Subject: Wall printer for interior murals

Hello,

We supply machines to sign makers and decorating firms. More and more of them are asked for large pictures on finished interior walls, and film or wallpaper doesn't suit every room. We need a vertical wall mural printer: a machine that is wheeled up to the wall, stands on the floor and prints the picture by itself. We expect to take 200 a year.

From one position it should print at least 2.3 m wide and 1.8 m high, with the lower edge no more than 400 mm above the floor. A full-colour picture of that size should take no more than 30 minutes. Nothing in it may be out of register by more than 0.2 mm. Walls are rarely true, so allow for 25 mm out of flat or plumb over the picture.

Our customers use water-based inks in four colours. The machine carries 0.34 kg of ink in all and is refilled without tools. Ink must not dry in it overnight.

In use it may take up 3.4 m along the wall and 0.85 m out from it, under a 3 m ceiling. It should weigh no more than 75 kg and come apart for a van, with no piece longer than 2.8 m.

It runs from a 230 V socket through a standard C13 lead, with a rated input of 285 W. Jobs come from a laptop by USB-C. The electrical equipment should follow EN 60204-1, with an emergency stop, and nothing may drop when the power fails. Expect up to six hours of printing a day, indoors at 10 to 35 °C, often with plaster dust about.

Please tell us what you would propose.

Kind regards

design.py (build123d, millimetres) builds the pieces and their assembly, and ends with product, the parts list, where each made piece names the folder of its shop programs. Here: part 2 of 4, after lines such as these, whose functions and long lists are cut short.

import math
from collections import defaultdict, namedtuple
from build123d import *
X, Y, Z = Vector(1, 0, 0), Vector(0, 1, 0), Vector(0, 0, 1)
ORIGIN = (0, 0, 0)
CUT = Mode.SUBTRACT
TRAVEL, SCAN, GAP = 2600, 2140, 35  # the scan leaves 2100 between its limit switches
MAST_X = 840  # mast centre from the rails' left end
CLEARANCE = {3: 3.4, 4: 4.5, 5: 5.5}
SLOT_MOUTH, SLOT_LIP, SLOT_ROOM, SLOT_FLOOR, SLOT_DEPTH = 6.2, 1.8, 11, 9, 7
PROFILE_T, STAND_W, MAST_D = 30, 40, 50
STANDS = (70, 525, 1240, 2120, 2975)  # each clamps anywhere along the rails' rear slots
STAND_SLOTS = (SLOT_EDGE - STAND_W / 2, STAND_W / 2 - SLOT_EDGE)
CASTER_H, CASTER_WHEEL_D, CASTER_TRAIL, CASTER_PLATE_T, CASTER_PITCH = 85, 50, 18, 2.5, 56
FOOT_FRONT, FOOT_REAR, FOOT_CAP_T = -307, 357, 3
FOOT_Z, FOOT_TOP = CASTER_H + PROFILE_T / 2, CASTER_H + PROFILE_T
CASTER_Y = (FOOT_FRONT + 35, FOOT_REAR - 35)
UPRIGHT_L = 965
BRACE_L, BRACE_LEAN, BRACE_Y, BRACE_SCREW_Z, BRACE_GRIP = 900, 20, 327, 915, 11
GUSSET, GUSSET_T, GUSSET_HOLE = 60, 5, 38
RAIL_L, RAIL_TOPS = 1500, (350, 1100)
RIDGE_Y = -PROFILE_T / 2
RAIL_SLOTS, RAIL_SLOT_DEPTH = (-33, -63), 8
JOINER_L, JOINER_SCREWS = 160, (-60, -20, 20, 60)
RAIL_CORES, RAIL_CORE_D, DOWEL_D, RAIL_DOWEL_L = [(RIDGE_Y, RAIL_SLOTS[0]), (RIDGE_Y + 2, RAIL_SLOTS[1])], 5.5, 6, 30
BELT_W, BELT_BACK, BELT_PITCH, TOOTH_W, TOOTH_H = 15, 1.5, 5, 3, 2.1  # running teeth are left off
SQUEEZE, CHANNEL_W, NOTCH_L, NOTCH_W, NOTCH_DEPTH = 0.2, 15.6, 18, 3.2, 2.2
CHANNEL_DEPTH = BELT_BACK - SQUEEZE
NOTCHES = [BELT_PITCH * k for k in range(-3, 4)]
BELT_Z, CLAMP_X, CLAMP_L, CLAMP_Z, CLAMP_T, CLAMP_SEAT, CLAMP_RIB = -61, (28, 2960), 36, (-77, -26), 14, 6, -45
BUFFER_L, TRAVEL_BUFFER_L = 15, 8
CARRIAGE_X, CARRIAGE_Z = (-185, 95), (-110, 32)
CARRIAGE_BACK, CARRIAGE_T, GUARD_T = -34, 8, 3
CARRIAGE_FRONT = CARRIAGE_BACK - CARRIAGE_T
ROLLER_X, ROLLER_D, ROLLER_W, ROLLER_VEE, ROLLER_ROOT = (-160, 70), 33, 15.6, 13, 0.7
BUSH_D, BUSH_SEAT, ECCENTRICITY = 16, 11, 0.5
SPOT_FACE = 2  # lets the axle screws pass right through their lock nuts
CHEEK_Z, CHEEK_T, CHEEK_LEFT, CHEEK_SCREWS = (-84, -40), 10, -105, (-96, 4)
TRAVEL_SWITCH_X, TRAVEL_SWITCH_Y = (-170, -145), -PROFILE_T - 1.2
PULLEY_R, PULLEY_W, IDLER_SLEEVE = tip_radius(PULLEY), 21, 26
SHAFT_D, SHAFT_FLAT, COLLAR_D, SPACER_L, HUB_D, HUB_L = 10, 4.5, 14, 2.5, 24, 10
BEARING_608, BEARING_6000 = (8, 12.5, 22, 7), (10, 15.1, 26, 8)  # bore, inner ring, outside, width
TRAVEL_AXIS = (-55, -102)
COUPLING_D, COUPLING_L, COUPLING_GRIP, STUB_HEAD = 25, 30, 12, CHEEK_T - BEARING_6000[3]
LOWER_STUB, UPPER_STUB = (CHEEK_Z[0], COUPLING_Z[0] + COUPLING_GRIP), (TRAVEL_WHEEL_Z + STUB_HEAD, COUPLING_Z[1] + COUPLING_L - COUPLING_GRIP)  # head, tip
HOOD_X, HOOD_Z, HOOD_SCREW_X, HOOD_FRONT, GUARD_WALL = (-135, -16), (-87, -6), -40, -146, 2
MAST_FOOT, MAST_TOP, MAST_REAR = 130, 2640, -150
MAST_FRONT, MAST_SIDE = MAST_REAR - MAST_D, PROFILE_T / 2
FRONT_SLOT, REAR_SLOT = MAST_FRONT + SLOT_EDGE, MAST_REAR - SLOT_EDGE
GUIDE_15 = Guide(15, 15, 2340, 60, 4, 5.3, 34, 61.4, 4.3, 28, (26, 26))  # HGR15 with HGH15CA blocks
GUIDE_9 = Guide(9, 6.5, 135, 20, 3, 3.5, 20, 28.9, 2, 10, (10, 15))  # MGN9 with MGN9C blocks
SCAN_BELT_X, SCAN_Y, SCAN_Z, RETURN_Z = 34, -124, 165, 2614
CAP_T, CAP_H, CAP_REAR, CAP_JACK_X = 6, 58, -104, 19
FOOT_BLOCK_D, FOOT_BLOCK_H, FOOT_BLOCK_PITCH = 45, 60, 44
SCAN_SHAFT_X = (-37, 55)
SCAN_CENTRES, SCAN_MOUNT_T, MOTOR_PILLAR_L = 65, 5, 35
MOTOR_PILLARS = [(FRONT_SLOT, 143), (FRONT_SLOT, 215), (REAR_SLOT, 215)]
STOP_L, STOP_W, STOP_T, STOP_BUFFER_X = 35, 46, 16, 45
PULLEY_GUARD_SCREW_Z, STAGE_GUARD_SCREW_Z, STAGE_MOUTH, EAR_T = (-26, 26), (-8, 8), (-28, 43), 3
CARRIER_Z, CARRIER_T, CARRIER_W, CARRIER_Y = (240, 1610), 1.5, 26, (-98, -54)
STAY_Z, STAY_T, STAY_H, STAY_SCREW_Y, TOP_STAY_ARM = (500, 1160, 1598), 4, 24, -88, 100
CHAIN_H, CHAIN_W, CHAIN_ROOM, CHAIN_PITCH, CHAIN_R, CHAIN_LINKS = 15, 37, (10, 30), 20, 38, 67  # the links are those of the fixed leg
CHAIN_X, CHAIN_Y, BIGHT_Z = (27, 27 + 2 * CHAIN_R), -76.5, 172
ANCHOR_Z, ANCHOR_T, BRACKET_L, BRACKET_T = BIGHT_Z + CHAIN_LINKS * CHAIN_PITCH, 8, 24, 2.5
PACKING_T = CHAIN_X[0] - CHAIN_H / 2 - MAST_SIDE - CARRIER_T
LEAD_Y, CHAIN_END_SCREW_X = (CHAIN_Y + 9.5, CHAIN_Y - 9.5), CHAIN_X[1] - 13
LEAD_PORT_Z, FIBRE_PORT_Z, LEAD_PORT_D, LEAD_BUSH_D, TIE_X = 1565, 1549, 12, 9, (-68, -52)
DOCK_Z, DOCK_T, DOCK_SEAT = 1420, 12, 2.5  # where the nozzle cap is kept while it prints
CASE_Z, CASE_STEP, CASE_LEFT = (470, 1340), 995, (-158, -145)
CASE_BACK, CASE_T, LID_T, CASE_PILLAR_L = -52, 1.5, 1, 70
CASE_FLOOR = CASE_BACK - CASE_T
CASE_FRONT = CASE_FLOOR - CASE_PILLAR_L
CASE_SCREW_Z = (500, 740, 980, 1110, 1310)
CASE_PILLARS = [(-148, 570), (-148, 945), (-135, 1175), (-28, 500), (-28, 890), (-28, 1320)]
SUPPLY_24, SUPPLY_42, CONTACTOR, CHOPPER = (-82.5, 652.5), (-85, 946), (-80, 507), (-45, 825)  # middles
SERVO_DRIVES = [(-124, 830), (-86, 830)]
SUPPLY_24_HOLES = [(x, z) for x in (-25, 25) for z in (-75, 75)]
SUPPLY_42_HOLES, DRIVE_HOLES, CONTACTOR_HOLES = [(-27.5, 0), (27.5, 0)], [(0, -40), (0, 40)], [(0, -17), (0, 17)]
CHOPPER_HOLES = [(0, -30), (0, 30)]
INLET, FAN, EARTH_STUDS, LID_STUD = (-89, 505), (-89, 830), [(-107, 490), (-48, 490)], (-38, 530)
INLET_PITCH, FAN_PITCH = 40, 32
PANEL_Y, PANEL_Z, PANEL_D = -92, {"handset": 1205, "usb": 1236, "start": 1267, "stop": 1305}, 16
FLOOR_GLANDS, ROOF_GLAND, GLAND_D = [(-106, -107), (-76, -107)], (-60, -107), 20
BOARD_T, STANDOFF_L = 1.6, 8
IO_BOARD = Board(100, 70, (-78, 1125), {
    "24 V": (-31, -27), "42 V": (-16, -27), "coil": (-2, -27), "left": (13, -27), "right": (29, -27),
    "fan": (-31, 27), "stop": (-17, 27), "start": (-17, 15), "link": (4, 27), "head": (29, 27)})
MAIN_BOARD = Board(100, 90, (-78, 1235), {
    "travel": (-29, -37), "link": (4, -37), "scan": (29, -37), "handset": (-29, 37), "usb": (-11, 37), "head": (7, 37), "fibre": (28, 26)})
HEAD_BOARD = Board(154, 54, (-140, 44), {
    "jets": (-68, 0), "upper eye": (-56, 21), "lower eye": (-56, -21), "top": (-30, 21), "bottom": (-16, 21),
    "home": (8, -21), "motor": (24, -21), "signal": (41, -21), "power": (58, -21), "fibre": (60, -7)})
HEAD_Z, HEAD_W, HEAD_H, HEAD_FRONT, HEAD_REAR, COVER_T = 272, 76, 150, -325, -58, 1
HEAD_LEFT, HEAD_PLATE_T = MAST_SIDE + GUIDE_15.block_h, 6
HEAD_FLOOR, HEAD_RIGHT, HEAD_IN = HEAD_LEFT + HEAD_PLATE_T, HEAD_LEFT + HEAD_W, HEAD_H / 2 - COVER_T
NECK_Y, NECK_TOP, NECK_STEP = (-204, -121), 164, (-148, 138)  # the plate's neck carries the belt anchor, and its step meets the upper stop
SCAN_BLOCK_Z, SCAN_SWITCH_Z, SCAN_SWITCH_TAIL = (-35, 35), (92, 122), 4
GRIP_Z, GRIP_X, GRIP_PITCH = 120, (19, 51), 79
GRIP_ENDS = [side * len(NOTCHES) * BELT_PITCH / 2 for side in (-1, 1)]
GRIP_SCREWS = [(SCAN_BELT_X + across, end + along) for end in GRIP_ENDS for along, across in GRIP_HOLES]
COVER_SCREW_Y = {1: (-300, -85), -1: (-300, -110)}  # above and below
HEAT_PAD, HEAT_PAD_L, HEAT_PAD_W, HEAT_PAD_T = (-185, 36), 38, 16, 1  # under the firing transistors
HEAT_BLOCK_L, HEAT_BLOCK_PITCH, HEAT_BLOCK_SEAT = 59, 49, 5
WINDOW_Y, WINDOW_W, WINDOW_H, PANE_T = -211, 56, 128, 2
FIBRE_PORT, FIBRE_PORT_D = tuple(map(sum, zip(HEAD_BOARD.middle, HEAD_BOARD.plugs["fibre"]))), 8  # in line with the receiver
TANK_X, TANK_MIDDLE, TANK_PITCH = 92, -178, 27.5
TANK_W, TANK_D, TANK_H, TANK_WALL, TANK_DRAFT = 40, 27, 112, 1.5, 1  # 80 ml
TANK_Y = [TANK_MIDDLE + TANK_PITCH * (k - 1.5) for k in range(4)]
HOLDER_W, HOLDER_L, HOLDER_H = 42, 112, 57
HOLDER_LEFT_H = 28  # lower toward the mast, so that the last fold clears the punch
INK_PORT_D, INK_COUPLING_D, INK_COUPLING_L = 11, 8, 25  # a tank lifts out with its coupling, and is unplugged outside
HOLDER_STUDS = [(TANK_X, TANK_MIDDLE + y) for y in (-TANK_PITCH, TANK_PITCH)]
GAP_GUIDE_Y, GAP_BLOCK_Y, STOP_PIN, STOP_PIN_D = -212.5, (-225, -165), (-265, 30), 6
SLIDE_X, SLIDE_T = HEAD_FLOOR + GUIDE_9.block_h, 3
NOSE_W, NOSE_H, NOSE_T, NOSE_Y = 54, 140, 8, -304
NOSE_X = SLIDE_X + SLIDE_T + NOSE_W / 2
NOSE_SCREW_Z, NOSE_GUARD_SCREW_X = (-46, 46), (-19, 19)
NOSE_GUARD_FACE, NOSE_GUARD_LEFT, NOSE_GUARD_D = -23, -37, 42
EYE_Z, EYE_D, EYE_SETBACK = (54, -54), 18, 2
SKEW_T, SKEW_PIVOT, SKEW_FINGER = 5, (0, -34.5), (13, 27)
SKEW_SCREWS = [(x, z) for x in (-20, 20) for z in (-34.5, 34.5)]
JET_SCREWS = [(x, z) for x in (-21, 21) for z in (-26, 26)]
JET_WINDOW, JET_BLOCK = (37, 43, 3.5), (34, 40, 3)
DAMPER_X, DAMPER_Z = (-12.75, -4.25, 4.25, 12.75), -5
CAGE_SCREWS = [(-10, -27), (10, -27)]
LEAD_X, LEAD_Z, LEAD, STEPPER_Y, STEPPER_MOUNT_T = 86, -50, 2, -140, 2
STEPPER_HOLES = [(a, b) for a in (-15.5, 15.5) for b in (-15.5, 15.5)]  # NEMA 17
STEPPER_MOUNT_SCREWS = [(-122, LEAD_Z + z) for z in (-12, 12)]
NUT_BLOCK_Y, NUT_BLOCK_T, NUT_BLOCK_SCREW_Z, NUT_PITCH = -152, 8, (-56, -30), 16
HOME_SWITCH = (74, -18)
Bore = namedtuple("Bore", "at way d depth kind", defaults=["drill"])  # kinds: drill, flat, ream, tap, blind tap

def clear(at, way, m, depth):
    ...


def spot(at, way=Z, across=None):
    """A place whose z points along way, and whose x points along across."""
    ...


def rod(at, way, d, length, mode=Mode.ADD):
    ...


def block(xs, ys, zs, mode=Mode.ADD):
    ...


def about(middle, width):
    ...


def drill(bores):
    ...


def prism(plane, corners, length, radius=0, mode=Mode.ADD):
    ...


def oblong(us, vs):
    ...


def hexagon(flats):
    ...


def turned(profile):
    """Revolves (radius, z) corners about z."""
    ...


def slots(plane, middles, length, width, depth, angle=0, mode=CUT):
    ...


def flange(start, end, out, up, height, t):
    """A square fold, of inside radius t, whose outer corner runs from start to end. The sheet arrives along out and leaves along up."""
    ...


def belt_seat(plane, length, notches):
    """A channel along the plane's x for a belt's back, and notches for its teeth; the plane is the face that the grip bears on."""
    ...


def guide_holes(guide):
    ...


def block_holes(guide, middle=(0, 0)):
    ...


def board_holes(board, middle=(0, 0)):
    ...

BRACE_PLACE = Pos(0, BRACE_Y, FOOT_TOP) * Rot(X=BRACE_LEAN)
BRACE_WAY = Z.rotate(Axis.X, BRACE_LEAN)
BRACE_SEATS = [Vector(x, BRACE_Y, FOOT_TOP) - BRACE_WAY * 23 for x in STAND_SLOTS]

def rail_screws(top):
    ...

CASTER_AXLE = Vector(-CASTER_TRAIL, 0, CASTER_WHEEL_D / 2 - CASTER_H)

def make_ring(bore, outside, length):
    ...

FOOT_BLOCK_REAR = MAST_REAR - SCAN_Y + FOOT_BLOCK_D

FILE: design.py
def make_motor_pillar():
    return make_ring(CLEARANCE[5], COLLAR_D, MOTOR_PILLAR_L)


def make_pulley_guard():
    """A cup over the scan pulley, with a slit for each strand."""
    side, depth = Plane.YZ.offset(MAST_SIDE), SCAN_SHAFT_X[1] + 1 - MAST_SIDE
    with BuildPart() as guard:
        prism(side, oblong(about(0, 44), about(0, 44)), depth + GUARD_WALL, 8)
        prism(side, oblong(about(0, 12), about(0, FOOT_BLOCK_H)), EAR_T, 2)
        prism(side, oblong(about(0, 40), about(0, 40)), depth, 6, CUT)
        for y in about(0, 2 * PULLEY_R):
            block((MAST_SIDE, SCAN_BELT_X + PULLEY_W / 2), about(y, 7), (0, FOOT_BLOCK_H), CUT)
        drill([clear((MAST_SIDE, 0, z), X, 3, EAR_T) for z in PULLEY_GUARD_SCREW_Z])
    return guard.part


def make_stage_guard():
    """Slides over the scan stage's belt from behind, between the mast and the motor plate."""
    depth, (mouth, half) = MOTOR_PILLAR_L - 1.5, STAGE_MOUTH
    side, mirrored = Plane.YZ.offset(-MAST_SIDE - depth), lambda lower: lower + [(y, -z) for y, z in reversed(lower)]
    with BuildPart() as guard:
        prism(side, mirrored([(mouth, -half), (20, -half), (86, -18)]), depth)
        prism(side, mirrored([(mouth, GUARD_WALL - half), (19.5, GUARD_WALL - half), (84, -16.5)]), depth - GUARD_WALL, mode=CUT)
        slots(side, [(-20, 0)], 40 + HUB_D + 4, HUB_D + 4, depth)
        block((-MAST_SIDE, 6), (FOOT_BLOCK_REAR, FOOT_BLOCK_REAR + EAR_T), about(0, 28))
        prism(Plane.XY.offset(-2), [(-MAST_SIDE, FOOT_BLOCK_REAR + EAR_T), (6, FOOT_BLOCK_REAR + EAR_T), (-MAST_SIDE, 70)], 4)  # rib
        drill([clear((0, FOOT_BLOCK_REAR, z), Y, 3, EAR_T) for z in STAGE_GUARD_SCREW_Z])
    return guard.part


def make_front_guard():
    """Closes the stage guard's mouth; it sits on the two front motor pillars."""
    depth, mouth, wall = MOTOR_PILLAR_L - 0.4, SCAN_Y + STAGE_MOUTH[0] - 1, FRONT_SLOT + COLLAR_D / 2
    side, height = Plane.YZ.offset(-MAST_SIDE - depth), 2 * STAGE_MOUTH[1]
    with BuildPart() as guard:
        prism(side, oblong((wall - 4, mouth), about(SCAN_Z, height - 1)), depth)
        prism(side, oblong((wall - 1, mouth), about(SCAN_Z, height - 1 - 2 * GUARD_WALL)), depth, mode=CUT)
        for y, z in MOTOR_PILLARS[:2]:
            rod((-MAST_SIDE, y, z), -X, COLLAR_D + 6, depth)
            rod((-MAST_SIDE, y, z), -X, COLLAR_D + 0.5, depth, CUT)
    return guard.part


def scan_stop_bores():
    return [
        Bore((STOP_BUFFER_X, 0, STOP_T / 2), -Z, 4, 10, "blind tap"),
        Bore((CAP_JACK_X, 0, STOP_T / 2), -Z, 4, STOP_T, "tap"),
        *[clear((MAST_SIDE, y, 0), X, 5, STOP_L) for y in about(0, REAR_SLOT - FRONT_SLOT)]]


def make_scan_stop():
    with BuildPart() as stop:
        prism(Plane.XY.offset(-STOP_T / 2), oblong((MAST_SIDE, MAST_SIDE + STOP_L), about(0, STOP_W)), STOP_T, 2)
        drill(scan_stop_bores())
    return stop.part


def stay_bores():
    return [Bore((MAST_SIDE, STAY_SCREW_Y, 0), -X, 4, STAY_T, "tap"), clear((0, MAST_REAR, 0), Y, 5, STAY_T)]


def make_guide_stay(arm=PROFILE_T, ties=()):
    low, high = about(0, STAY_H)
    with BuildPart() as stay:
        block((MAST_SIDE - STAY_T, MAST_SIDE), (MAST_REAR + 2 * STAY_T, STAY_SCREW_Y + 12), (low, high))
        flange((MAST_SIDE, MAST_REAR, low), (MAST_SIDE, MAST_REAR, high), -Y, -X, arm, STAY_T)
        drill([*stay_bores(), *[Bore((x, MAST_REAR, 0), Y, 4.5, STAY_T) for x in ties]])
    return stay.part


def make_top_stay():
    """The head's leads are tied to its long arm."""
    return make_guide_stay(TOP_STAY_ARM, TIE_X)


def make_cable_tie():
    (left, right), rear, plane = TIE_X, MAST_REAR + STAY_T + 5, Plane.XY.offset(-1.25)
    with BuildPart() as tie:
        prism(plane, oblong((left - 0.5, right + 0.5), (MAST_REAR - 1, rear + 1)), 2.5, 2)
        prism(plane, oblong((left + 0.5, right - 0.5), (MAST_REAR, rear)), 2.5, 1, CUT)
    return tie.part


ANCHOR_SCREWS = [(y, ANCHOR_Z + BRACKET_L / 2) for y in LEAD_Y]
LEAD_PORTS = [*[(y, LEAD_PORT_Z) for y in LEAD_Y], (CHAIN_Y, FIBRE_PORT_Z)]


def make_carrier_guide():
    t, (front, rear), (low, high) = CARRIER_T, CARRIER_Y, CARRIER_Z
    with BuildPart() as guide:
        block((MAST_SIDE, MAST_SIDE + t), (front, rear - 2 * t), CARRIER_Z)
        flange((MAST_SIDE, rear, low), (MAST_SIDE, rear, high), Y, X, CARRIER_W, t)
        drill([clear((MAST_SIDE, STAY_SCREW_Y, z), X, 4, t) for z in STAY_Z])
        drill([clear((MAST_SIDE, y, z), X, 3, t) for y, z in ANCHOR_SCREWS])
        drill([Bore((MAST_SIDE, y, z), X, LEAD_PORT_D, t) for y, z in LEAD_PORTS])
    return guide.part


def fixed_anchor_bores():
    return [clear((MAST_SIDE + CARRIER_T, y, z), X, 3, PACKING_T) for y, z in ANCHOR_SCREWS]


def make_fixed_anchor():
    """Packs the chain's fixed end off the guide, so that its links clear the screw heads."""
    with BuildPart() as anchor:
        prism(Plane.YZ.offset(MAST_SIDE + CARRIER_T), oblong(about(CHAIN_Y, CHAIN_W), (ANCHOR_Z, ANCHOR_Z + BRACKET_L)), PACKING_T, 2)
        drill(fixed_anchor_bores())
    return anchor.part


def moving_anchor_bores():
    return [b for y in LEAD_Y for b in (
        Bore((CHAIN_X[1], y, ANCHOR_T), -Z, LEAD_BUSH_D, ANCHOR_T),
        Bore((CHAIN_END_SCREW_X, y, ANCHOR_T), -Z, 3, ANCHOR_T, "tap"),
        Bore((HEAD_FLOOR, y, ANCHOR_T / 2), X, 4, 10, "blind tap"))]


def make_moving_anchor():
    """Closes the rear of the head's floor, so that the cover comes off without the chain."""
    with BuildPart() as anchor:
        prism(Plane.XY, oblong((HEAD_FLOOR, HEAD_RIGHT - 2), (CARRIER_Y[0], HEAD_REAR - 1.5)), ANCHOR_T, 2)
        drill(moving_anchor_bores())
    return anchor.part


def make_lead_bush():
    r = LEAD_BUSH_D / 2 + 0.1
    with BuildPart() as bush:
        turned([(3, -ANCHOR_T), (r - 0.6, -ANCHOR_T), (r, 1 - ANCHOR_T), (r, 0), (r + 1.5, 0), (r + 1.5, 1.5), (3.5, 1.5), (3, 1)])
    return bush.part


def chain_bracket(x, zs):
    """An end bracket's channel, open toward +x."""
    left, right = about(x, CHAIN_H)
    block((left, right), about(CHAIN_Y, CHAIN_W), zs)
    block((left + BRACKET_T, right), about(CHAIN_Y, CHAIN_ROOM[1]), zs, CUT)


def chain_band(height, width, mode):
    """The fixed leg and the bight, in a plain section."""
    with BuildSketch(Plane.XZ.offset(-CHAIN_Y)) as band:
        with Locations((CHAIN_X[0] + CHAIN_R, BIGHT_Z)):
            Circle(CHAIN_R + height / 2)
            Circle(CHAIN_R - height / 2, mode=CUT)
            Rectangle(4 * CHAIN_R, 2 * CHAIN_R, align=(Align.CENTER, Align.MIN), mode=CUT)
        with Locations((CHAIN_X[0], BIGHT_Z)):
            Rectangle(height, ANCHOR_Z - BIGHT_Z, align=(Align.CENTER, Align.MIN))
    extrude(band.sketch, width / 2, both=True, mode=mode)


def make_cable_chain():
    turn = 180 / round(math.pi * CHAIN_R / CHAIN_PITCH)
    links = [Pos(CHAIN_X[0], CHAIN_Y, BIGHT_Z + CHAIN_PITCH * (k + 0.5)) for k in range(CHAIN_LINKS)]
    links += [Pos(CHAIN_X[0] + CHAIN_R, CHAIN_Y, BIGHT_Z) * Rot(Y=turn * (k + 0.5)) * Pos(CHAIN_R, 0, 0) for k in range(round(180 / turn))]
    with BuildPart() as chain:
        chain_band(CHAIN_H, CHAIN_W, Mode.ADD)
        chain_band(*CHAIN_ROOM, CUT)
        with Locations(*links):
            Box(CHAIN_H + 2, CHAIN_ROOM[1], CHAIN_PITCH / 2, mode=CUT)  # between the crossbars
        chain_bracket(CHAIN_X[0], (ANCHOR_Z, ANCHOR_Z + BRACKET_L))
        drill([clear((CHAIN_X[0], y, z), -X, 3, CHAIN_H) for y, z in ANCHOR_SCREWS])
    return chain.part


def make_chain_end():
    top = HEAD_Z - HEAD_IN
    with BuildPart() as end:
        chain_bracket(CHAIN_X[1], (BIGHT_Z, top))
        block((CHAIN_END_SCREW_X - 5, CHAIN_X[1] - CHAIN_H / 2), about(CHAIN_Y, CHAIN_W), (top - BRACKET_T, top))
        drill([clear((CHAIN_END_SCREW_X, y, top), -Z, 3, BRACKET_T) for y in LEAD_Y])
    return end.part


def jet_block(plane, grow, length, mode=Mode.ADD):
    """The outline of the print head's nozzle block, grown by so much a side."""
    width, height, radius = JET_BLOCK
    prism(plane, oblong(about(0, width + 2 * grow), about(0, height + 2 * grow)), length, radius + grow, mode)


def make_cap_dock():
    with BuildPart() as dock:
        jet_block(Plane.XY, 0, DOCK_T)
        chamfer(dock.edges().group_by(Axis.Z)[-1], 0.8)
        drill([clear(ORIGIN, Z, 5, DOCK_T), Bore((0, 0, DOCK_T), -Z, 10, DOCK_T - DOCK_SEAT)])
    return dock.part


def make_nozzle_cap():
    """Its skirt passes the nozzle guard's window and seals on the print head; a syringe in its port primes the head and draws off waste."""
    with BuildPart() as cap:
        jet_block(Plane.XY.offset(-6), 1.2, 11)
        jet_block(Plane.XY.offset(-6), -0.1, 6, CUT)
        jet_block(Plane.XY, -1.5, 2, CUT)  # a rim keeps its floor off the nozzles
        rod((0, 0, 5), Z, 7, 8)
        drill([Bore((0, 0, 13), -Z, 4, 8), Bore(ORIGIN, Z, 2, 5)])  # female Luer, ISO 80369-7
    return cap.part


# ---------------------------------------------------------------- electronics case

def shifted(holes, *middles):
    return [(x + u, z + v) for x, z in middles for u, v in holes]


CASE_M4 = shifted(SUPPLY_24_HOLES, SUPPLY_24) + shifted(DRIVE_HOLES, *SERVO_DRIVES) + shifted(CONTACTOR_HOLES, CONTACTOR) + shifted(CHOPPER_HOLES, CHOPPER) + CASE_PILLARS
CASE_M3 = shifted(SUPPLY_42_HOLES, SUPPLY_42)
CASE_STANDOFFS = [hole for board in (IO_BOARD, MAIN_BOARD) for hole in board_holes(board, board.middle)]
FAN_HOLES = oblong(about(0, FAN_PITCH), about(0, FAN_PITCH))
CHEEK_WAY = (RAIL_TOPS[1] + CHEEK_Z[0] - 2, RAIL_TOPS[1] + CHEEK_Z[1] + CHEEK_T + STUB_HEAD + 1)
INLET_SCREWS = [(y, INLET[1]) for y in about(INLET[0], INLET_PITCH)]


def make_case():
    t, (bottom, top), (wide, narrow), right = CASE_T, CASE_Z, CASE_LEFT, -MAST_SIDE
    fold, depth = 2 * CASE_T, CASE_BACK - CASE_FRONT
    back = lambda x, z: (x, CASE_BACK, z)
    with BuildPart() as case:
        block((wide + fold, right - fold), (CASE_FLOOR, CASE_BACK), (bottom + fold, CASE_STEP - 2))
        block((narrow + fold, right - fold), (CASE_FLOOR, CASE_BACK), (CASE_STEP - 2, top - fold))
        flange(back(wide, bottom + fold + 1), back(wide, CASE_STEP - 2), -X, -Y, depth, t)
        flange(back(narrow, CASE_STEP), back(narrow, top - fold - 1), -X, -Y, depth, t)
        flange(back(right, bottom + fold + 1), back(right, top - fold - 1), X, -Y, CASE_BACK - REAR_SLOT + 12, t)
        flange(back(wide + fold + 1, bottom), back(right - fold - 1, bottom), -Z, -Y, depth, t)
        flange(back(narrow + fold + 1, top), back(right - fold - 1, top), Z, -Y, depth, t)
        # the upper carriage's cheeks and stub pass through back and side
        block(about(TRAVEL_AXIS[0], COLLAR_D), (CASE_FLOOR, CASE_BACK), (RAIL_TOPS[1] + UPPER_STUB[1] - 2, CHEEK_WAY[0]), CUT)
        block((CHEEK_LEFT - 2, right), (MAST_REAR - 2, CASE_BACK), CHEEK_WAY, CUT)
        drill([clear(back(x, z), -Y, 4, t) for x, z in CASE_M4] + [clear(back(x, z), -Y, 3, t) for x, z in CASE_M3])
        drill([Bore(back(x, z), -Y, 4.2, t) for x, z in CASE_STANDOFFS] + [Bore(back(x, z), -Y, 4, t) for x, z in EARTH_STUDS])
        drill([clear((right, REAR_SLOT, z), -X, 5, t) for z in CASE_SCREW_Z])
        drill([Bore((x, y, bottom), Z, GLAND_D + 0.3, t) for x, y in FLOOR_GLANDS])
        drill([Bore((*TRAVEL_AXIS, bottom), Z, SHAFT_D + 4, t), Bore((*ROOF_GLAND, top), -Z, GLAND_D + 0.3, t)])
        block(about(TRAVEL_AXIS[0], SHAFT_D + 1), (CASE_FRONT, TRAVEL_AXIS[1]), (bottom, bottom + t), CUT)  # the travel shaft comes out forward
        # left wall: IEC 60320 C14 inlet module, fan grille, sockets, start and stop buttons and air outlet
        block((wide, wide + t), about(INLET[0], 28), about(INLET[1], 48), CUT)
        drill([Bore((wide, y, z), X, 4.2, t) for y, z in INLET_SCREWS] + [clear((wide, y, z), X, 3, t) for y, z in shifted(FAN_HOLES, FAN)])
        slots(Plane.YZ.offset(wide), [(FAN[0], FAN[1] + 5.5 * k) for k in range(-2, 3)], 32, 3.5, t)
        drill([Bore((narrow, PANEL_Y, z), X, PANEL_D + 0.3, t) for z in PANEL_Z.values()])
        slots(Plane.YZ.offset(narrow), [(PANEL_Y, 1090 + 8 * k) for k in range(8)], 36, 3.5, t)
    return case.part


def make_case_lid():
    t, (bottom, top), (wide, narrow), right = LID_T, CASE_Z, CASE_LEFT, -MAST_SIDE - CASE_T - 0.5
    face, shelf = CASE_FRONT - t, CASE_STEP - 0.5
    with BuildPart() as lid:
        block((wide, right), (face, CASE_FRONT), (bottom, shelf - 2 * t))
        block((narrow, right), (face, CASE_FRONT), (bottom, top))
        flange((wide, face, shelf), (narrow - 1.5, face, shelf), Z, Y, CASE_BACK - face, t)  # roofs the step
        block((narrow - 1.5, narrow), (face, CASE_FRONT), (shelf - 4 * t, shelf), CUT)
        # a tab shuts the way between the cheeks, from the lid to the mast
        block((right - 2 * t, right), (face, CASE_FRONT), CHEEK_WAY, CUT)
        for z in CHEEK_WAY:
            block((right - 4 * t, right), (face, CASE_FRONT), about(z, 2), CUT)
        flange((right, CASE_FRONT, CHEEK_WAY[0] + 1), (right, CASE_FRONT, CHEEK_WAY[1] - 1), X, -Y, CASE_FRONT - MAST_REAR, t)
        drill([clear((x, face, z), Y, 4, t) for x, z in CASE_PILLARS] + [Bore((LID_STUD[0], face, LID_STUD[1]), Y, 4, t)])
    return lid.part


def make_supply(width, length, holes, screw):
    """An enclosed supply, 30 high, with a terminal strip along its lower end and slots in its cover."""
    with BuildPart() as supply:
        block(about(0, width), about(0, length), (0, 30))
        block(about(0, width), (-length / 2, 14 - length / 2), (8, 30), CUT)
        block(about(0, width - 20), (1 - length / 2, 13 - length / 2), (8, 20))
        slots(Plane.XY.offset(29), [(8 * k, length / 2 - 30) for k in range(-4, 5)], 40, 3, 1, 90)
        drill([Bore((x, y, 0), Z, screw, 6) for x, y in holes])
    return supply.part


def make_servo_drive():
    with BuildPart() as drive:
        block(about(0, 28), about(0, 100), (0, 60))
        for z in range(10, 34, 6):
            block((-14, -9), about(0, 100), (z, z + 3), CUT)  # cooling fins
        drill([Bore((x, y, 0), Z, 4, 6) for x, y in DRIVE_HOLES])
    return drive.part


def make_contactor():
    with BuildPart() as contactor:
        block(about(0, 28), about(0, 50), (0, 8))
        block(about(0, 28), about(0, 36), (8, 30))
        drill([Bore((x, y, 0), Z, 4, 6) for x, y in CONTACTOR_HOLES])
    return contactor.part


def make_chopper():
    with BuildPart() as chopper:
        block(about(0, 36), about(0, 80), (0, 25))
        slots(Plane.XY.offset(17), [(6 * k, 0) for k in range(-2, 3)], 64, 3, 8, 90)  # the resistor's fins
        drill([Bore((x, y, 0), Z, 4, 6) for x, y in CHOPPER_HOLES])
    return chopper.part


def make_mains_inlet():
    with BuildPart() as inlet:
        prism(Plane.XY, oblong(about(0, 50), about(0, 56)), 3, 6)
        block(about(0, 27.4), about(0, 47.4), (-40, 0))
        prism(Plane.XY.offset(-14), [(-12, -21), (12, -21), (12, -10), (7, -5), (-7, -5), (-12, -10)], 17, mode=CUT)
        for x, y in ((-7, -15), (0, -11), (7, -15)):
            block(about(x, 2), about(y, 4), (-14, 0))
        block(about(0, 20), (-2, 5), (3, 4))  # fuse drawer
        block(about(0, 19), (9, 22), (3, 6))  # rocker
        drill([clear((x, 0, 0), Z, 3, 3) for x in about(0, INLET_PITCH)])
    return inlet.part


def make_fan():
    with BuildPart() as fan:
        prism(Plane.XY, oblong(about(0, 40), about(0, 40)), 10, 3)
        rod(ORIGIN, Z, 38, 10, CUT)
        rod((0, 0, 1), Z, 18, 9)
        with Locations((0, 0, 5.5)), PolarLocations(14, 7):
            Box(11, 8, 0.8, rotation=(40, 0, 0))
        drill([Bore((x, y, 0), Z, 3, 10) for x, y in FAN_HOLES])
    return fan.part


def make_panel_part(length, mouth):
    """A socket or switch for a 16 mm panel hole; the panel's face is z = 0."""
    with BuildPart() as part:
        turned([(0, -length), (7, -length), (7, -9), (PANEL_D / 2, -9), (PANEL_D / 2, 0), (10, 0), (10, 4), (mouth / 2, 4), (mouth / 2, -5), (0, -5)])
    return part.part


def make_stop_button():
    with BuildPart() as button:
        turned([(0, -2), (4.9, -2), (4.9, 9), (15, 9), (15, 13), (12, 16), (6, 17.5), (0, 18)])
    return button.part


def make_start_button():
    with BuildPart() as button:
        turned([(0, -3), (5.9, -3), (5.9, 4.5), (5, 5), (0, 5)])
    return button.part


def make_gland():
    with BuildPart() as gland:
        turned([(0, -8), (GLAND_D / 2, -8), (GLAND_D / 2, 16), (8, 20), (0, 20)])
        prism(Plane.XY, hexagon(24), 5)
        rod((0, 0, -8), Z, 13, 28, CUT)
    return gland.part


def make_grommet(hole, wall, lip=1.5):
    r = hole / 2
    with BuildPart() as grommet:
        turned([(r - 1.5, -lip), (r + 2, -lip), (r + 2, 0), (r, 0), (r, wall), (r + 2, wall), (r + 2, wall + lip), (r - 0.7, wall + lip), (r - 1.5, wall + lip - 0.8)])
    return grommet.part


def make_board(board):
    with BuildPart() as card:
        prism(Plane.XY, oblong(about(0, board.w), about(0, board.h)), BOARD_T)
        drill([Bore((x, y, 0), Z, 3.2, BOARD_T) for x, y in board_holes(board)])
        if "fibre" in board.plugs:
            rod(board.plugs["fibre"], Z, 2.5, BOARD_T, CUT)
    return card.part


def heat_block_bores():
    t = BOARD_SPACER_L - HEAT_PAD_T
    return [b for x in about(0, HEAT_BLOCK_PITCH) for b in (Bore((x, 0, t), -Z, 6.5, t - HEAT_BLOCK_SEAT, "flat"), clear((x, 0, t), -Z, 3, t))]


def make_heat_block():
    """Leads the firing transistors' heat from under the board into the head plate."""
    with BuildPart() as bar:
        prism(Plane.XY, oblong(about(0, HEAT_BLOCK_L), about(0, HEAT_PAD_W)), BOARD_SPACER_L - HEAT_PAD_T, 2)
        drill(heat_block_bores())
    return bar.part


def make_heat_pad():
    with BuildPart() as pad:
        block(about(0, HEAT_PAD_L), about(0, HEAT_PAD_W), (0, HEAT_PAD_T))
    return pad.part


def make_io_board():
    return make_board(IO_BOARD)


def make_main_board():
    return make_board(MAIN_BOARD)


def make_head_board():
    return make_board(HEAD_BOARD)


# ---------------------------------------------------------------- head

PLATE_MIDDLE = HEAD_LEFT + HEAD_PLATE_T / 2
SCAN_BLOCK_SCREWS = [hole for z in SCAN_BLOCK_Z for hole in block_holes(GUIDE_15, (FRONT_SLOT, z))]
GAP_BLOCK_SCREWS = [hole for y in GAP_BLOCK_Y for hole in block_holes(GUIDE_9, (y, 0))]


def head_plate_bores():
    t, inside = HEAD_PLATE_T, lambda y, z: (HEAD_FLOOR, y, z)
    return [
        *[clear(inside(y, z), -X, 4, t) for y, z in SCAN_BLOCK_SCREWS],
        *[clear(inside(y, ANCHOR_T / 2 - HEAD_IN), -X, 4, t) for y in LEAD_Y],
        *[Bore(inside(y, HEAT_PAD[1]), -X, 3, t, "tap") for y in about(HEAT_PAD[0], HEAT_BLOCK_PITCH)],
        *[Bore(inside(GAP_GUIDE_Y + y, 0), -X, 3, t, "tap") for y in guide_holes(GUIDE_9)],
        *[Bore(inside(y, z), -X, 3, t, "tap") for y, z in board_holes(HEAD_BOARD, HEAD_BOARD.middle)],
        *[Bore(inside(y, z), -X, 4, t, "tap") for y, z in STEPPER_MOUNT_SCREWS],
        *[Bore(inside(REAR_SLOT, z), -X, 8, t, "tap") for z in SCAN_SWITCH_Z],
        Bore(inside(*STOP_PIN), -X, STOP_PIN_D - 0.02, t, "ream"),
        *[Bore((PLATE_MIDDLE, y, side * HEAD_IN), -Z * side, 3, 7, "blind tap") for side, ys in COVER_SCREW_Y.items() for y in ys],
        *[Bore((PLATE_MIDDLE, NECK_Y[1], z), -Y, 3, 12, "blind tap") for z in about(GRIP_Z, GRIP_PITCH)]]


def make_head_plate():
    front, rear = HEAD_FRONT + 1, HEAD_REAR - COVER_T - 0.5
    corners = [(front, -HEAD_IN), (rear, -HEAD_IN), (rear, HEAD_IN), (NECK_Y[1], HEAD_IN), (NECK_Y[1], NECK_TOP),
               (NECK_STEP[0], NECK_TOP), NECK_STEP, (NECK_Y[0], NECK_STEP[1]), (NECK_Y[0], HEAD_IN), (front, HEAD_IN)]
    with BuildPart() as plate:
        prism(Plane.YZ.offset(HEAD_LEFT), corners, HEAD_PLATE_T, 2)
        drill(head_plate_bores())
    return plate.part


GRIP_Y = SCAN_Y + PULLEY_R  # inside of the scan belt's rear strand
GRIP_FACE, GRIP_SEAT = GRIP_Y + CHANNEL_DEPTH, GRIP_Y - NOTCH_DEPTH
ANCHOR_L, NOTCH_Z = GRIP_PITCH + 9, [end + z for end in GRIP_ENDS for z in NOTCHES]
ANCHOR_EAR = max(NOTCH_Z) + BELT_PITCH - NOTCH_W / 2  # from here on the face is cut down under the belt's teeth


def belt_anchor_bores():
    depth = GRIP_FACE - NECK_Y[1]
    ears = [clear((PLATE_MIDDLE, GRIP_FACE, z), -Y, 3, depth) for z in about(0, GRIP_PITCH)]
    return ears + [Bore((x, GRIP_FACE, z), -Y, 3, depth, "tap") for x, z in GRIP_SCREWS]


def make_belt_anchor():
    """Each end of the scan belt lies in its notched channel, under a grip of its own."""
    with BuildPart() as anchor:
        prism(Plane.XZ.offset(-GRIP_FACE), oblong(GRIP_X, about(0, ANCHOR_L)), GRIP_FACE - NECK_Y[1], 2)
        belt_seat(Plane((SCAN_BELT_X, GRIP_FACE, 0), x_dir=Z, z_dir=Y), ANCHOR_L, NOTCH_Z)
        for side in (1, -1):
            block(GRIP_X, (GRIP_SEAT, GRIP_FACE), (side * ANCHOR_EAR, side * ANCHOR_L), CUT)
        drill(belt_anchor_bores())
    return anchor.part

def make_head_cover():
    t, top, fold = COVER_T, HEAD_H / 2, 2 * COVER_T
    with BuildPart() as cover:
        block((HEAD_RIGHT - t, HEAD_RIGHT), (HEAD_FRONT, HEAD_REAR - fold), about(0, HEAD_H - 2 * fold))
        flange((HEAD_RIGHT, HEAD_FRONT, top), (HEAD_RIGHT, HEAD_REAR - fold - 0.5, top), Z, -X, HEAD_W, t)
        flange((HEAD_RIGHT, HEAD_FRONT, -top), (HEAD_RIGHT, CARRIER_Y[0], -top), -Z, -X, HEAD_W, t)
        flange((HEAD_RIGHT, HEAD_REAR, fold - top), (HEAD_RIGHT, HEAD_REAR, top - fold - 0.5), Y, -X, HEAD_W, t)
        slots(Plane.YZ.offset(HEAD_RIGHT - t), [(WINDOW_Y, 0)], WINDOW_H, WINDOW_W, t, 90)
        block((HEAD_LEFT, HEAD_FLOOR + 0.5), (NECK_Y[0] - 3, NECK_Y[1] + 3), (HEAD_IN, top), CUT)
        slots(Plane.XY.offset(HEAD_IN), [(HEAD_FLOOR, REAR_SLOT)], 42, 10, t)  # for the limit switches' leads
        drill([clear((PLATE_MIDDLE, y, side * top), -Z * side, 3, t) for side, ys in COVER_SCREW_Y.items() for y in ys])
        drill([Bore((TANK_X, y, top), -Z, INK_PORT_D, t) for y in TANK_Y] + [clear((x, y, top), -Z, 3, t) for x, y in HOLDER_STUDS])
        drill([Bore((HEAD_RIGHT, *FIBRE_PORT), -X, FIBRE_PORT_D, t)])
    return cover.part


def make_head_window():
    with BuildPart() as pane:
        slots(Plane.XY, [(0, 0)], WINDOW_H + 12, WINDOW_W + 12, PANE_T, 90, Mode.ADD)
    return pane.part


def tray(plane, us, vs, height, t, left=None):
    """A sheet on the plane with its four edges folded up; the left one may have its own height."""
    fold, at = 2 * t, lambda u, v: plane.from_local_coords((u, v))
    prism(plane, oblong((us[0] + fold, us[1] - fold), (vs[0] + fold, vs[1] - fold)), t)
    for u, v, side in zip(us, vs, (-1, 1)):
        flange(at(u, vs[0] + fold + 0.5), at(u, vs[1] - fold - 0.5), plane.x_dir * side, plane.z_dir, left if left and side < 0 else height, t)
        flange(at(us[0] + fold + 0.5, v), at(us[1] - fold - 0.5, v), plane.y_dir * side, plane.z_dir, height, t)


def make_tank_holder():
    with BuildPart() as holder:
        tray(Plane.XY, about(0, HOLDER_W), about(0, HOLDER_L), HOLDER_H, COVER_T, HOLDER_LEFT_H)
        drill([Bore((0, y - TANK_MIDDLE, 0), Z, INK_PORT_D + 5, COVER_T) for y in TANK_Y] + [Bore((0, y - TANK_MIDDLE, 0), Z, 3, COVER_T) for _, y in HOLDER_STUDS])
    return holder.part


SPOUT_L, NECK_H, NECK_BORE = 8, 8, 8


def tank_room():
    """What the ink fills, down through the spout."""
    with BuildPart() as room:
        with BuildSketch(Plane.XY.offset(TANK_H)):
            RectangleRounded(TANK_W - 2 * TANK_WALL, TANK_D - 2 * TANK_WALL, 6 - TANK_WALL)
        extrude(amount=TANK_WALL - TANK_H, taper=TANK_DRAFT)
        turned([(0, -SPOUT_L), (1, -SPOUT_L), (1.2, TANK_WALL + 1), (0, TANK_WALL + 1)])
    return room.part


def make_tank():
    with BuildPart() as tank:
        with BuildSketch(Plane.XY.offset(TANK_H)):
            RectangleRounded(TANK_W, TANK_D, 6)
        extrude(amount=-TANK_H, taper=TANK_DRAFT)
        turned([(0, -SPOUT_L), (2, -SPOUT_L), (2.27, 1), (0, 1)])  # male Luer cone, ISO 80369-7
        add(tank_room(), mode=CUT)
    return tank.part


def make_tank_lid():
    w, d = TANK_W - 2 * TANK_WALL - 0.4, TANK_D - 2 * TANK_WALL - 0.4
    with BuildPart() as lid:
        with BuildSketch():
            RectangleRounded(w, d, 4.4)
        extrude(amount=-2.5, taper=3)
        with BuildSketch():
            RectangleRounded(w - 2.6, d - 2.6, 3.1)
        extrude(amount=-2.5, mode=CUT)
        with BuildSketch():
            RectangleRounded(TANK_W, TANK_D, 6)
        extrude(amount=TANK_WALL, taper=1)
        turned([(0, 0), (5.8, 0), (5.5, NECK_H), (0, NECK_H)])
        fillet(lid.faces().filter_by(Plane.XY).sort_by(Axis.Z)[-2].inner_wires()[0].edges(), 0.6)
        Cone(NECK_BORE / 2 + 0.1, NECK_BORE / 2, NECK_H, align=(Align.CENTER, Align.CENTER, Align.MIN), mode=CUT)
    return lid.part


def make_ink_coupling():
    """Its cone leads it into the grommet; its valves are left off."""
    r, tip = INK_COUPLING_D / 2, -INK_COUPLING_L
    with BuildPart() as coupling:
        turned([(0.7, tip), (1, tip), (1.4, tip + 3), (1.1, tip + 3), (1.1, tip + 6), (r, tip + 12), (r, -0.3), (2.23, -0.3), (1.97, -9), (0.7, -9)])
    return coupling.part


def make_tank_plug():
    r = NECK_BORE / 2 + 0.15
    with BuildPart() as plug:
        turned([(0.6, -6), (r - 0.6, -6), (r, -5), (r, 0), (5.5, 0), (5.5, 2.5), (1.5, 6), (1.5, 50), (0.6, 50)])
    return plug.part


# ---------------------------------------------------------------- nose: its own origin is the middle of the nose plate's front face

def slide_bores():
    holes = GAP_BLOCK_SCREWS + [(NOSE_Y + NOSE_T / 2, z) for z in NOSE_SCREW_Z] + [(NUT_BLOCK_Y - NUT_BLOCK_T / 2, z) for z in NUT_BLOCK_SCREW_Z]
    return [clear((0, y, z), X, 3, SLIDE_T) for y, z in holes]


def make_slide_plate():
    front, rear, step = NOSE_Y - 1, NUT_BLOCK_Y + 2, -222
    with BuildPart() as slide:
        prism(Plane.YZ, [(front, -63), (rear, -63), (rear, 14), (step, 14), (step, 55), (front, 55)], SLIDE_T, 2)
        slots(Plane.YZ, [(STOP_PIN[0] + GAP / 2, STOP_PIN[1])], GAP + STOP_PIN_D, STOP_PIN_D + 1, SLIDE_T)  # its ends are the stops
        drill(slide_bores())
    return slide.part


def jet_window(plane, depth):
    width, height, radius = JET_WINDOW
    prism(plane, oblong(about(0, width), about(0, height)), depth, radius, CUT)


def nose_plate_bores():
    t, face = NOSE_T, lambda x, z: (x, 0, z)
    return [
        *[Bore(face(0, z), Y, EYE_D + 0.25, t) for z in EYE_Z],
        *[Bore(face(x, z), Y, 3, t, "tap") for x, z in SKEW_SCREWS + CAGE_SCREWS],
        Bore(face(*SKEW_PIVOT), Y, 3.03, t, "ream"),
        Bore(face(*SKEW_FINGER), Y, 5, t),
        Bore((NOSE_W / 2, t / 2, SKEW_FINGER[1]), -X, 3, NOSE_W / 2 - SKEW_FINGER[0] - 1.5, "tap"),
        *[Bore((-NOSE_W / 2, t / 2, z), X, 3, 9, "blind tap") for z in NOSE_SCREW_Z],
        *[Bore((x, t / 2, side * NOSE_H / 2), -Z * side, 3, 7, "blind tap") for x in NOSE_GUARD_SCREW_X for side in (1, -1)]]


def make_nose_plate():
    rear = Plane.XZ.offset(-NOSE_T)
    with BuildPart() as plate:
        prism(rear, oblong(about(0, NOSE_W), about(0, NOSE_H)), NOSE_T, 2)
        jet_window(rear, NOSE_T)
        drill(nose_plate_bores())
    return plate.part


def skew_plate_bores():
    face = lambda x, z: (x, -SKEW_T, z)
    return [
        *[Bore(face(x, z), Y, 4, SKEW_T) for x, z in SKEW_SCREWS],
        *[Bore(face(x, z), Y, 3, SKEW_T, "tap") for x, z in JET_SCREWS],
        *[Bore(face(x, z), Y, 2.98, SKEW_T, "ream") for x, z in (SKEW_PIVOT, SKEW_FINGER)]]


def make_skew_plate():
    """Turns about one dowel as a set screw pushes on the other, until the bands join straight; four screws lock it."""
    with BuildPart() as plate:
        prism(Plane.XZ, oblong(about(0, NOSE_W - 2), about(0, 79)), SKEW_T, 3)
        jet_window(Plane.XZ, SKEW_T)
        drill(skew_plate_bores())
    return plate.part


def make_nozzle_guard():
    """Stands 0.5 ahead of the nozzles, and slides in the head cover's open front."""
    t, face = COVER_T, Plane((0, NOSE_GUARD_FACE, 0), x_dir=X, z_dir=Y)
    with BuildPart() as guard:
        tray(face, (NOSE_GUARD_LEFT, NOSE_W / 2 + t), about(0, NOSE_H + 2 * t), NOSE_GUARD_D, t)
        jet_window(face, t)
        drill([Bore((0, NOSE_GUARD_FACE, z), Y, EYE_D + 4, t) for z in EYE_Z])
        drill([clear((x, NOSE_T / 2, side * NOSE_H / 2), Z * side, 3, t) for x in NOSE_GUARD_SCREW_X for side in (1, -1)])
        drill([Bore((NOSE_W / 2, NOSE_T / 2, SKEW_FINGER[1]), X, 5, t)])  # a key reaches the skew screw
    return guard.part


MANIFOLD_Y, DAMPER_L = 10, 30


def make_print_head():
    seat = Plane.XZ.offset(SKEW_T)
    with BuildPart() as head:
        prism(seat, oblong(about(0, 50), about(0, 60)), 4, 3)
        jet_block(Plane.XZ.offset(-MANIFOLD_Y), 0, MANIFOLD_Y - NOSE_GUARD_FACE - 0.5)
        slots(Plane.XZ.offset(-NOSE_GUARD_FACE - 0.8), [(0, 3.5 * (k - 3.5)) for k in range(8)], 25.4, 0.6, 0.3)  # eight rows of nozzles
        for x in DAMPER_X:
            rod((x, MANIFOLD_Y, DAMPER_Z), Y, 3, 6)
        block(about(0, 32), (MANIFOLD_Y, MANIFOLD_Y + 4), (13, 18))  # flat cable socket
        drill([clear((x, -SKEW_T, z), -Y, 3, 4) for x, z in JET_SCREWS])
    return head.part


def make_damper():
    with BuildPart() as damper:
        prism(Plane.YZ.offset(-4), oblong((0, DAMPER_L), about(0, 26)), 8, 3)
        rod((4, DAMPER_L / 2, 0), -X, 20, 0.6, CUT)  # film
        rod((0, DAMPER_L, 0), Y, 6, 6)  # union nut for 3 x 2 tube
        rod(ORIGIN, Y, 3, 7, CUT)
    return damper.part


def make_damper_holder():
    front, rear = MANIFOLD_Y + 0.5, MANIFOLD_Y + DAMPER_L
    with BuildPart() as cage:
        block(about(0, 38.4), (front, rear + 2), (DAMPER_Z - 17, DAMPER_Z + 15.4))
        block(about(0, 34.4), (front, rear), about(DAMPER_Z, 26.8), CUT)
        block(about(0, 32), (rear, rear + 2), about(DAMPER_Z, 12), CUT)
        block(about(0, 30), (NOSE_T, NOSE_T + 4), (-31.5, DAMPER_Z - 15.5))
        drill([clear((x, NOSE_T, z), Y, 3, 4) for x, z in CAGE_SCREWS])
    return cage.part


def make_wall_sensor():
    """Its sound tube spans the blind zone, and ends in the nozzle guard's hole."""
    tip = EYE_SETBACK - NOSE_GUARD_FACE - 0.5
    with BuildPart() as sensor:
        turned([(0, -40), (5, -40), (5, -34), (EYE_D / 2, -34), (EYE_D / 2, 6), (8, 6), (7, tip), (4, tip), (4, 6), (0, 6)])
    return sensor.part


def nut_block_bores():
    rear = lambda x, z: (x, 0, z)
    return [
        Bore(rear(LEAD_X, LEAD_Z), -Y, 10.5, NUT_BLOCK_T),
        *[clear(rear(LEAD_X, z), -Y, 3, NUT_BLOCK_T) for z in about(LEAD_Z, NUT_PITCH)],
        Bore(rear(*HOME_SWITCH), -Y, 3, NUT_BLOCK_T, "tap"),
        *[Bore((SLIDE_X + SLIDE_T, -NUT_BLOCK_T / 2, z), X, 3, 9, "blind tap") for z in NUT_BLOCK_SCREW_Z]]


def make_nut_block():
    with BuildPart() as holder:
        prism(Plane.XZ, oblong((SLIDE_X + SLIDE_T, LEAD_X + 13), (LEAD_Z - 13, HOME_SWITCH[1] + 6)), NUT_BLOCK_T, 1.5)
        drill(nut_block_bores())
    return holder.part


def make_stepper_mount():
    t, low, high = STEPPER_MOUNT_T, LEAD_Z - 22, HOME_SWITCH[1] + 9
    with BuildPart() as mount:
        block((HEAD_FLOOR + 2 * t, LEAD_X + 23), (-t, 0), (low, high))
        flange((HEAD_FLOOR, -t, low), (HEAD_FLOOR, -t, high), -X, Y, 30, t)
        drill([Bore((LEAD_X, 0, LEAD_Z), -Y, 22.3, t), Bore((HOME_SWITCH[0], 0, HOME_SWITCH[1]), -Y, 8.3, t)])
        drill([clear((x, 0, z), -Y, 3, t) for x, z in shifted(STEPPER_HOLES, (LEAD_X, LEAD_Z))])
        drill([clear((HEAD_FLOOR, y - STEPPER_Y, z), X, 4, t) for y, z in STEPPER_MOUNT_SCREWS])
    return mount.part


def make_stepper():
    with BuildPart() as motor:
        block(about(0, 42), about(0, 42), (-34, 0))
        chamfer(motor.edges().filter_by(Axis.Z), 4)
        rod(ORIGIN, Z, 22, 2)
        block(about(6, 14), (21, 26), (-33, -26))  # socket
        drill([Bore((0, 0, 2), -Z, 8.2, 12), *[Bore((x, y, 0), -Z, 3, 5) for x, y in STEPPER_HOLES]])
    return motor.part


def make_lead_screw():
    with BuildPart() as screw:
        turned([(0, -9.9), (4, -9.9), (4, 79), (3, 80), (0, 80)])
    return screw.part


def make_lead_nut():
    with BuildPart() as nut:
        turned([(4.05, -4), (11, -4), (11, 0), (5, 0), (5, 22), (4.05, 22)])
        drill([Bore((0, y, 0), -Z, 3, 4) for y in about(0, NUT_PITCH)])
    return nut.part


# ---------------------------------------------------------------- standard parts

SCREW_HEADS = {"Cap": {3: (5.5, 3, 2.5), 4: (7, 4, 3), 5: (8.5, 5, 4)},  # diameter, height, key
               "Button": {3: (5.7, 1.65, 2), 4: (7.6, 2.2, 2.5), 5: (9.5, 2.75, 3), 8: (14, 4.4, 5)},
               "Set": {3: (3, 0, 1.5), 4: (4, 0, 2), 5: (5, 0, 2.5)}}
SCREW_STANDARDS = {"Cap": "ISO4762", "Button": "ISO7380", "Set": "ISO4026"}


def make_screw(kind, m, length):
    d, h, key = SCREW_HEADS[kind][m]
    head = {"Cap": [(d / 2, 0), (d / 2, 0.9 * h), (0.45 * d, h)], "Button": [(d / 2, 0), (d / 2, 0.15 * h), (0.4 * d, 0.62 * h), (0.22 * d, h)], "Set": []}[kind]
    with BuildPart() as screw:
        turned([(0, -length), (0.38 * m, -length), (m / 2, 0.12 * m - length), (m / 2, 0), *head, (0, h)])
        prism(Plane.XY.offset(h - 0.6 * key), hexagon(key), key, mode=CUT)
    return screw.part


def make_nut(m, flats, height):
    with BuildPart() as nut:
        prism(Plane.XY, hexagon(flats), height)
        rod(ORIGIN, Z, m, height, CUT)
    return nut.part


def make_lock_nut():
    with BuildPart() as nut:
        prism(Plane.XY, hexagon(13), 6.8)
        turned([(0, 6.8), (6.1, 6.8), (5.2, 9.2), (0, 9.2)])
        rod(ORIGIN, Z, 8, 9.2, CUT)
    return nut.part


def make_clinch_nut():
    with BuildPart() as nut:
        turned([(1.5, -0.9), (2.1, -0.9), (2.1, 0), (3.15, 0), (3.15, 1.5), (1.5, 1.5)])
    return nut.part


LUG_T = 0.8


def make_earth_lug():
    with BuildPart() as lug:
        rod(ORIGIN, Z, 8, LUG_T)
        block(about(0, 4), (0, 11), (0, LUG_T))
        rod(ORIGIN, Z, 4.3, LUG_T, CUT)
    return lug.part


SLOT_NUT_DEPTH = 4.8


def make_slot_nut():
    """The profile's face is z = 0 and its slot runs along x."""
    with BuildPart() as nut:
        block(about(0, 10), about(0, 10), (-SLOT_NUT_DEPTH, -SLOT_LIP))
        block(about(0, 10), about(0, SLOT_MOUTH - 0.3), (-SLOT_LIP, -0.6))
        rod(ORIGIN, -Z, 5, SLOT_DEPTH, CUT)
    return nut.part


BOARD_SPACER_L, SWITCH_L = 10, 30


def make_board_spacer():
    with BuildPart() as spacer:
        prism(Plane.XY, hexagon(5.5), BOARD_SPACER_L)
        rod(ORIGIN, -Z, 3, 5)
        rod((0, 0, BOARD_SPACER_L), -Z, 3, 6, CUT)
    return spacer.part


def make_pin(d, length):
    with BuildPart() as pin:
        rod(ORIGIN, Z, d, length)
        chamfer(pin.edges().filter_by(GeomType.CIRCLE), 0.2)
    return pin.part


def make_inner_ring(bearing):
    return make_ring(bearing[0], bearing[1], bearing[3])


def make_outer_ring(bearing):
    return make_ring(bearing[1] + 0.1, bearing[2], bearing[3])


# ---------------------------------------------------------------- where each copy goes, in the order of assembly

FRAME = Rot(Z=-90)  # the machine's x is the product's -y
MAST = FRAME * Pos(MAST_X, 0, 0)
HEAD = MAST * Pos(0, 0, HEAD_Z)
NOSE = HEAD * Pos(NOSE_X, NOSE_Y, 0)
HERE = [Location()]

places, bodies, joins, joints, couples = defaultdict(list), defaultdict(list, frame=[]), [], [], []


def point(frame, at):
    return [round(v, 4) for v in (frame * Pos(at)).position]


def direction(frame, way):
    return [round(v, 6) for v in (frame * Pos(way)).position - frame.position]


class Bench:
    """A sub-assembly: it records where its copies lie, the body that they move with, and the steps that fit them."""

    def __init__(self, frame, body, steps=None):
        self.frame, self.body, self.steps = frame, body, [] if steps is None else steps

    def lay(self, piece, spots, body=None):
        names = [f"{piece}-{len(places[piece]) + k + 1}" for k in range(len(spots))]
        places[piece] += [self.frame * place for place in spots]
        bodies[body or self.body] += names
        return names

    def step(self, names, side=None, travel=40, **how):
        self.steps.append({"put": names, **({"from": direction(self.frame, side), "travel": travel} if side else {}), **how})
        return names

    def put(self, piece, spots, side=None, travel=40, body=None, **how):
        return self.step(self.lay(piece, spots, body), side, travel, **how)

    def unit(self, parts, place, side=None, travel=40):
        """The parts of one bought unit, each given with its body."""
        return self.step([self.lay(piece, [place], body)[0] for piece, body in parts.items()], side, travel)

    def push(self, piece, points, side, travel=20, body=None):
        """Round parts that come in along their own axis."""
        return self.put(piece, [spot(at, side) for at in points], side, travel, body)

    def screws(self, kind, m, length, points, side, body=None):
        return self.push(f"{kind} screw M{m}x{length}", points, side, length + 8, body)

    def slot_nuts(self, points, face, end, travel):
        return self.put("Slot nut", [spot(at, face, end) for at in points], end, travel)

    def bearing(self, size, at, side, inner, outer, seat, on_shaft=False):
        """It is pressed into its seat by the outer ring, or onto a shaft by the inner one."""
        rings = self.unit({f"Inner ring {size}": inner, f"Outer ring {size}": outer}, spot(at, side), side, 60 if on_shaft else 20)
        joins.append([rings[0 if on_shaft else 1], seat, "press"])

    def take(self, name, other, side=None, travel=40, **how):
        self.steps.append({"group": name, "steps": other.steps})
        self.step(["@" + name], side, travel, **how)

    def moves(self, *ways):
        return [direction(self.frame, way) for way in ways]

    def joint(self, name, kind, on, moves, at, axis, **more):
        joints.append({"name": name, "type": kind, "on": on, "moves": moves, "at": point(self.frame, at), "axis": direction(self.frame, axis), **more})

    def spin(self, name, at, axis, on=None):
        self.joint(name, "hinge", on or self.body, name, at, axis)
        return name


def join(names, other, how):
    joins.extend([name, other, how] for name in names)


def fit_caster(bench, y, name, braked):
    place, top = Pos(0, y, CASTER_H), Vector(0, y, CASTER_H)
    fork = bench.spin(f"{name} swivel", top, Z)
    wheel = bench.spin(f"{name} wheel", top + CASTER_AXLE, Y, fork)
    bench.unit({"Caster plate": None, "Caster fork": fork, "Caster wheel": wheel, **({"Caster pedal": fork} if braked else {})}, place, -Z)
    bench.screws("Button", 5, 8, [(u, v, CASTER_H - CASTER_PLATE_T) for u, v in oblong(STAND_SLOTS, about(y, CASTER_PITCH))], -Z)


def build_stand(number, x):
    b = Bench(FRAME * Pos(x, 0, 0), "frame")
    pair = lambda y, z: [(u, y, z) for u in STAND_SLOTS]
    foot, = b.put("Foot", [Pos(0, 0, FOOT_Z)])
    for middle, end in zip(CASTER_Y, (-Y, Y)):
        b.slot_nuts([at for y in about(middle, CASTER_PITCH) for at in pair(y, CASTER_H)], -Z, end, 75)
    b.slot_nuts(pair(PROFILE_T + GUSSET_HOLE, FOOT_TOP), Z, Y, 300)
    b.put("Upright", [Pos(0, PROFILE_T / 2, FOOT_TOP)], Z)
    b.screws("Cap", 5, 35, pair(PROFILE_T / 2, CASTER_H + SLOT_DEPTH), -Z)
    b.slot_nuts(pair(PROFILE_T, FOOT_TOP + GUSSET_HOLE), Y, Z, UPRIGHT_L)
    b.slot_nuts(pair(PROFILE_T, BRACE_SCREW_Z), Y, Z, 180)
    b.put("Corner bracket", [Pos(0, PROFILE_T, FOOT_TOP)], Y + Z)
    b.screws("Cap", 5, 10, pair(PROFILE_T + GUSSET_HOLE, FOOT_TOP + GUSSET_T), Z)
    b.screws("Cap", 5, 10, pair(PROFILE_T + GUSSET_T, FOOT_TOP + GUSSET_HOLE), Y)
    b.put("Brace", [BRACE_PLACE], Y + Z)
    b.screws("Cap", 5, 35, BRACE_SEATS, -BRACE_WAY)
    b.screws("Cap", 5, 16, pair(PROFILE_T + BRACE_GRIP, BRACE_SCREW_Z), Y)
    for y, middle, end, name in zip((FOOT_FRONT, FOOT_REAR), CASTER_Y, (-Y, Y), ("front", "rear")):
        fit_caster(b, middle, f"{name} caster {number}", braked=name == "front")
        join(b.push("Foot cap", [(0, y, FOOT_Z)], end), foot, "press")
    return b


TRAVEL_LEFT = CLAMP_X[0] + CLAMP_L / 2 + TRAVEL_BUFFER_L - MAST_X - CARRIAGE_X[0]
SWITCH_LEAD = 5  # a travel switch acts this far before the stop


def build_rail(top):
    b = Bench(FRAME * Pos(0, 0, top), "frame")
    first, = b.put("Rail", HERE)
    join(b.push("Dowel 6x30", [(RAIL_L - RAIL_DOWEL_L / 2, y, z) for y, z in RAIL_CORES], X), first, "press")
    b.put("Rail joiner", [spot((RAIL_L, -SLOT_LIP, z), Y) for z in RAIL_SLOTS], X, JOINER_L)
    b.put("Rail", [Pos(RAIL_L, 0, 0)], X, JOINER_L)
    b.screws("Set", 4, 8, [(RAIL_L + x, 8 - RAIL_SLOT_DEPTH, z) for x in JOINER_SCREWS for z in RAIL_SLOTS], Y)
    for stand in sorted(STANDS, key=lambda x: abs(x - RAIL_L)):
        b.slot_nuts([(stand + x, 0, z) for x, z in rail_screws(0)], Y, X if stand > RAIL_L else -X, RAIL_L - abs(stand - RAIL_L) + 20)
    if top == RAIL_TOPS[0]:
        # steel dogs for the limit switches, each locked in the front slot by a set screw
        for switch, at, end in zip(TRAVEL_SWITCH_X, (SWITCH_LEAD, TRAVEL - SWITCH_LEAD), (-X, X)):
            x = MAST_X + TRAVEL_LEFT + switch + at
            b.slot_nuts([(x, -PROFILE_T, RAIL_SLOTS[0])], -Y, end, RAIL_L - abs(x - RAIL_L) + 20)
            b.screws("Set", 5, 8, [(x, RAIL_SLOT_DEPTH - PROFILE_T - 8, RAIL_SLOTS[0])], -Y)
    return b, first


def fit_roller(b, x, z, rail):
    name, (front, rear) = f"roller {len(places['Roller']) + 1}", about(RIDGE_Y, ROLLER_W)
    b.spin(name, (x, RIDGE_Y, z), Y)
    wheel = Bench(b.frame, "mast")
    tyre, = wheel.put("Roller", [spot((x, RIDGE_Y, z), Y)], body=name)
    wheel.bearing(608, (x, front + BEARING_608[3], z), -Y, None, name, tyre)
    wheel.push("Bearing shim", [(x, front + BEARING_608[3], z)], Y)
    wheel.bearing(608, (x, rear - BEARING_608[3], z), Y, None, name, tyre)
    if z > 0:
        b.push("Bush", [(x, CARRIAGE_BACK, z)], Y)
    else:
        b.push("Eccentric bush", [(x + ECCENTRICITY, CARRIAGE_BACK, z)], Y)
    b.take(name, wheel, Y)
    b.screws("Button", 8, 45, [(x, rear, z)], Y)
    b.push("Washer M8", [(x, CARRIAGE_FRONT + SPOT_FACE, z)], -Y)
    b.push("Lock nut M8", [(x, CARRIAGE_FRONT + SPOT_FACE - 1.6, z)], -Y)
    couples.append({"follows": name, "drive": "travel", "between": [tyre, rail], "friction": True})


def fit_idler(b, name, piece, seat, axis, side):
    middle = Vector(seat) + axis * IDLER_SLEEVE / 2
    b.spin(name, middle, axis)
    wheel = b.lay(piece, [spot(middle, axis)], name)
    b.step(b.lay(f"{piece} sleeve", [spot(seat, axis)]) + wheel, side, 50)
    return wheel[0]
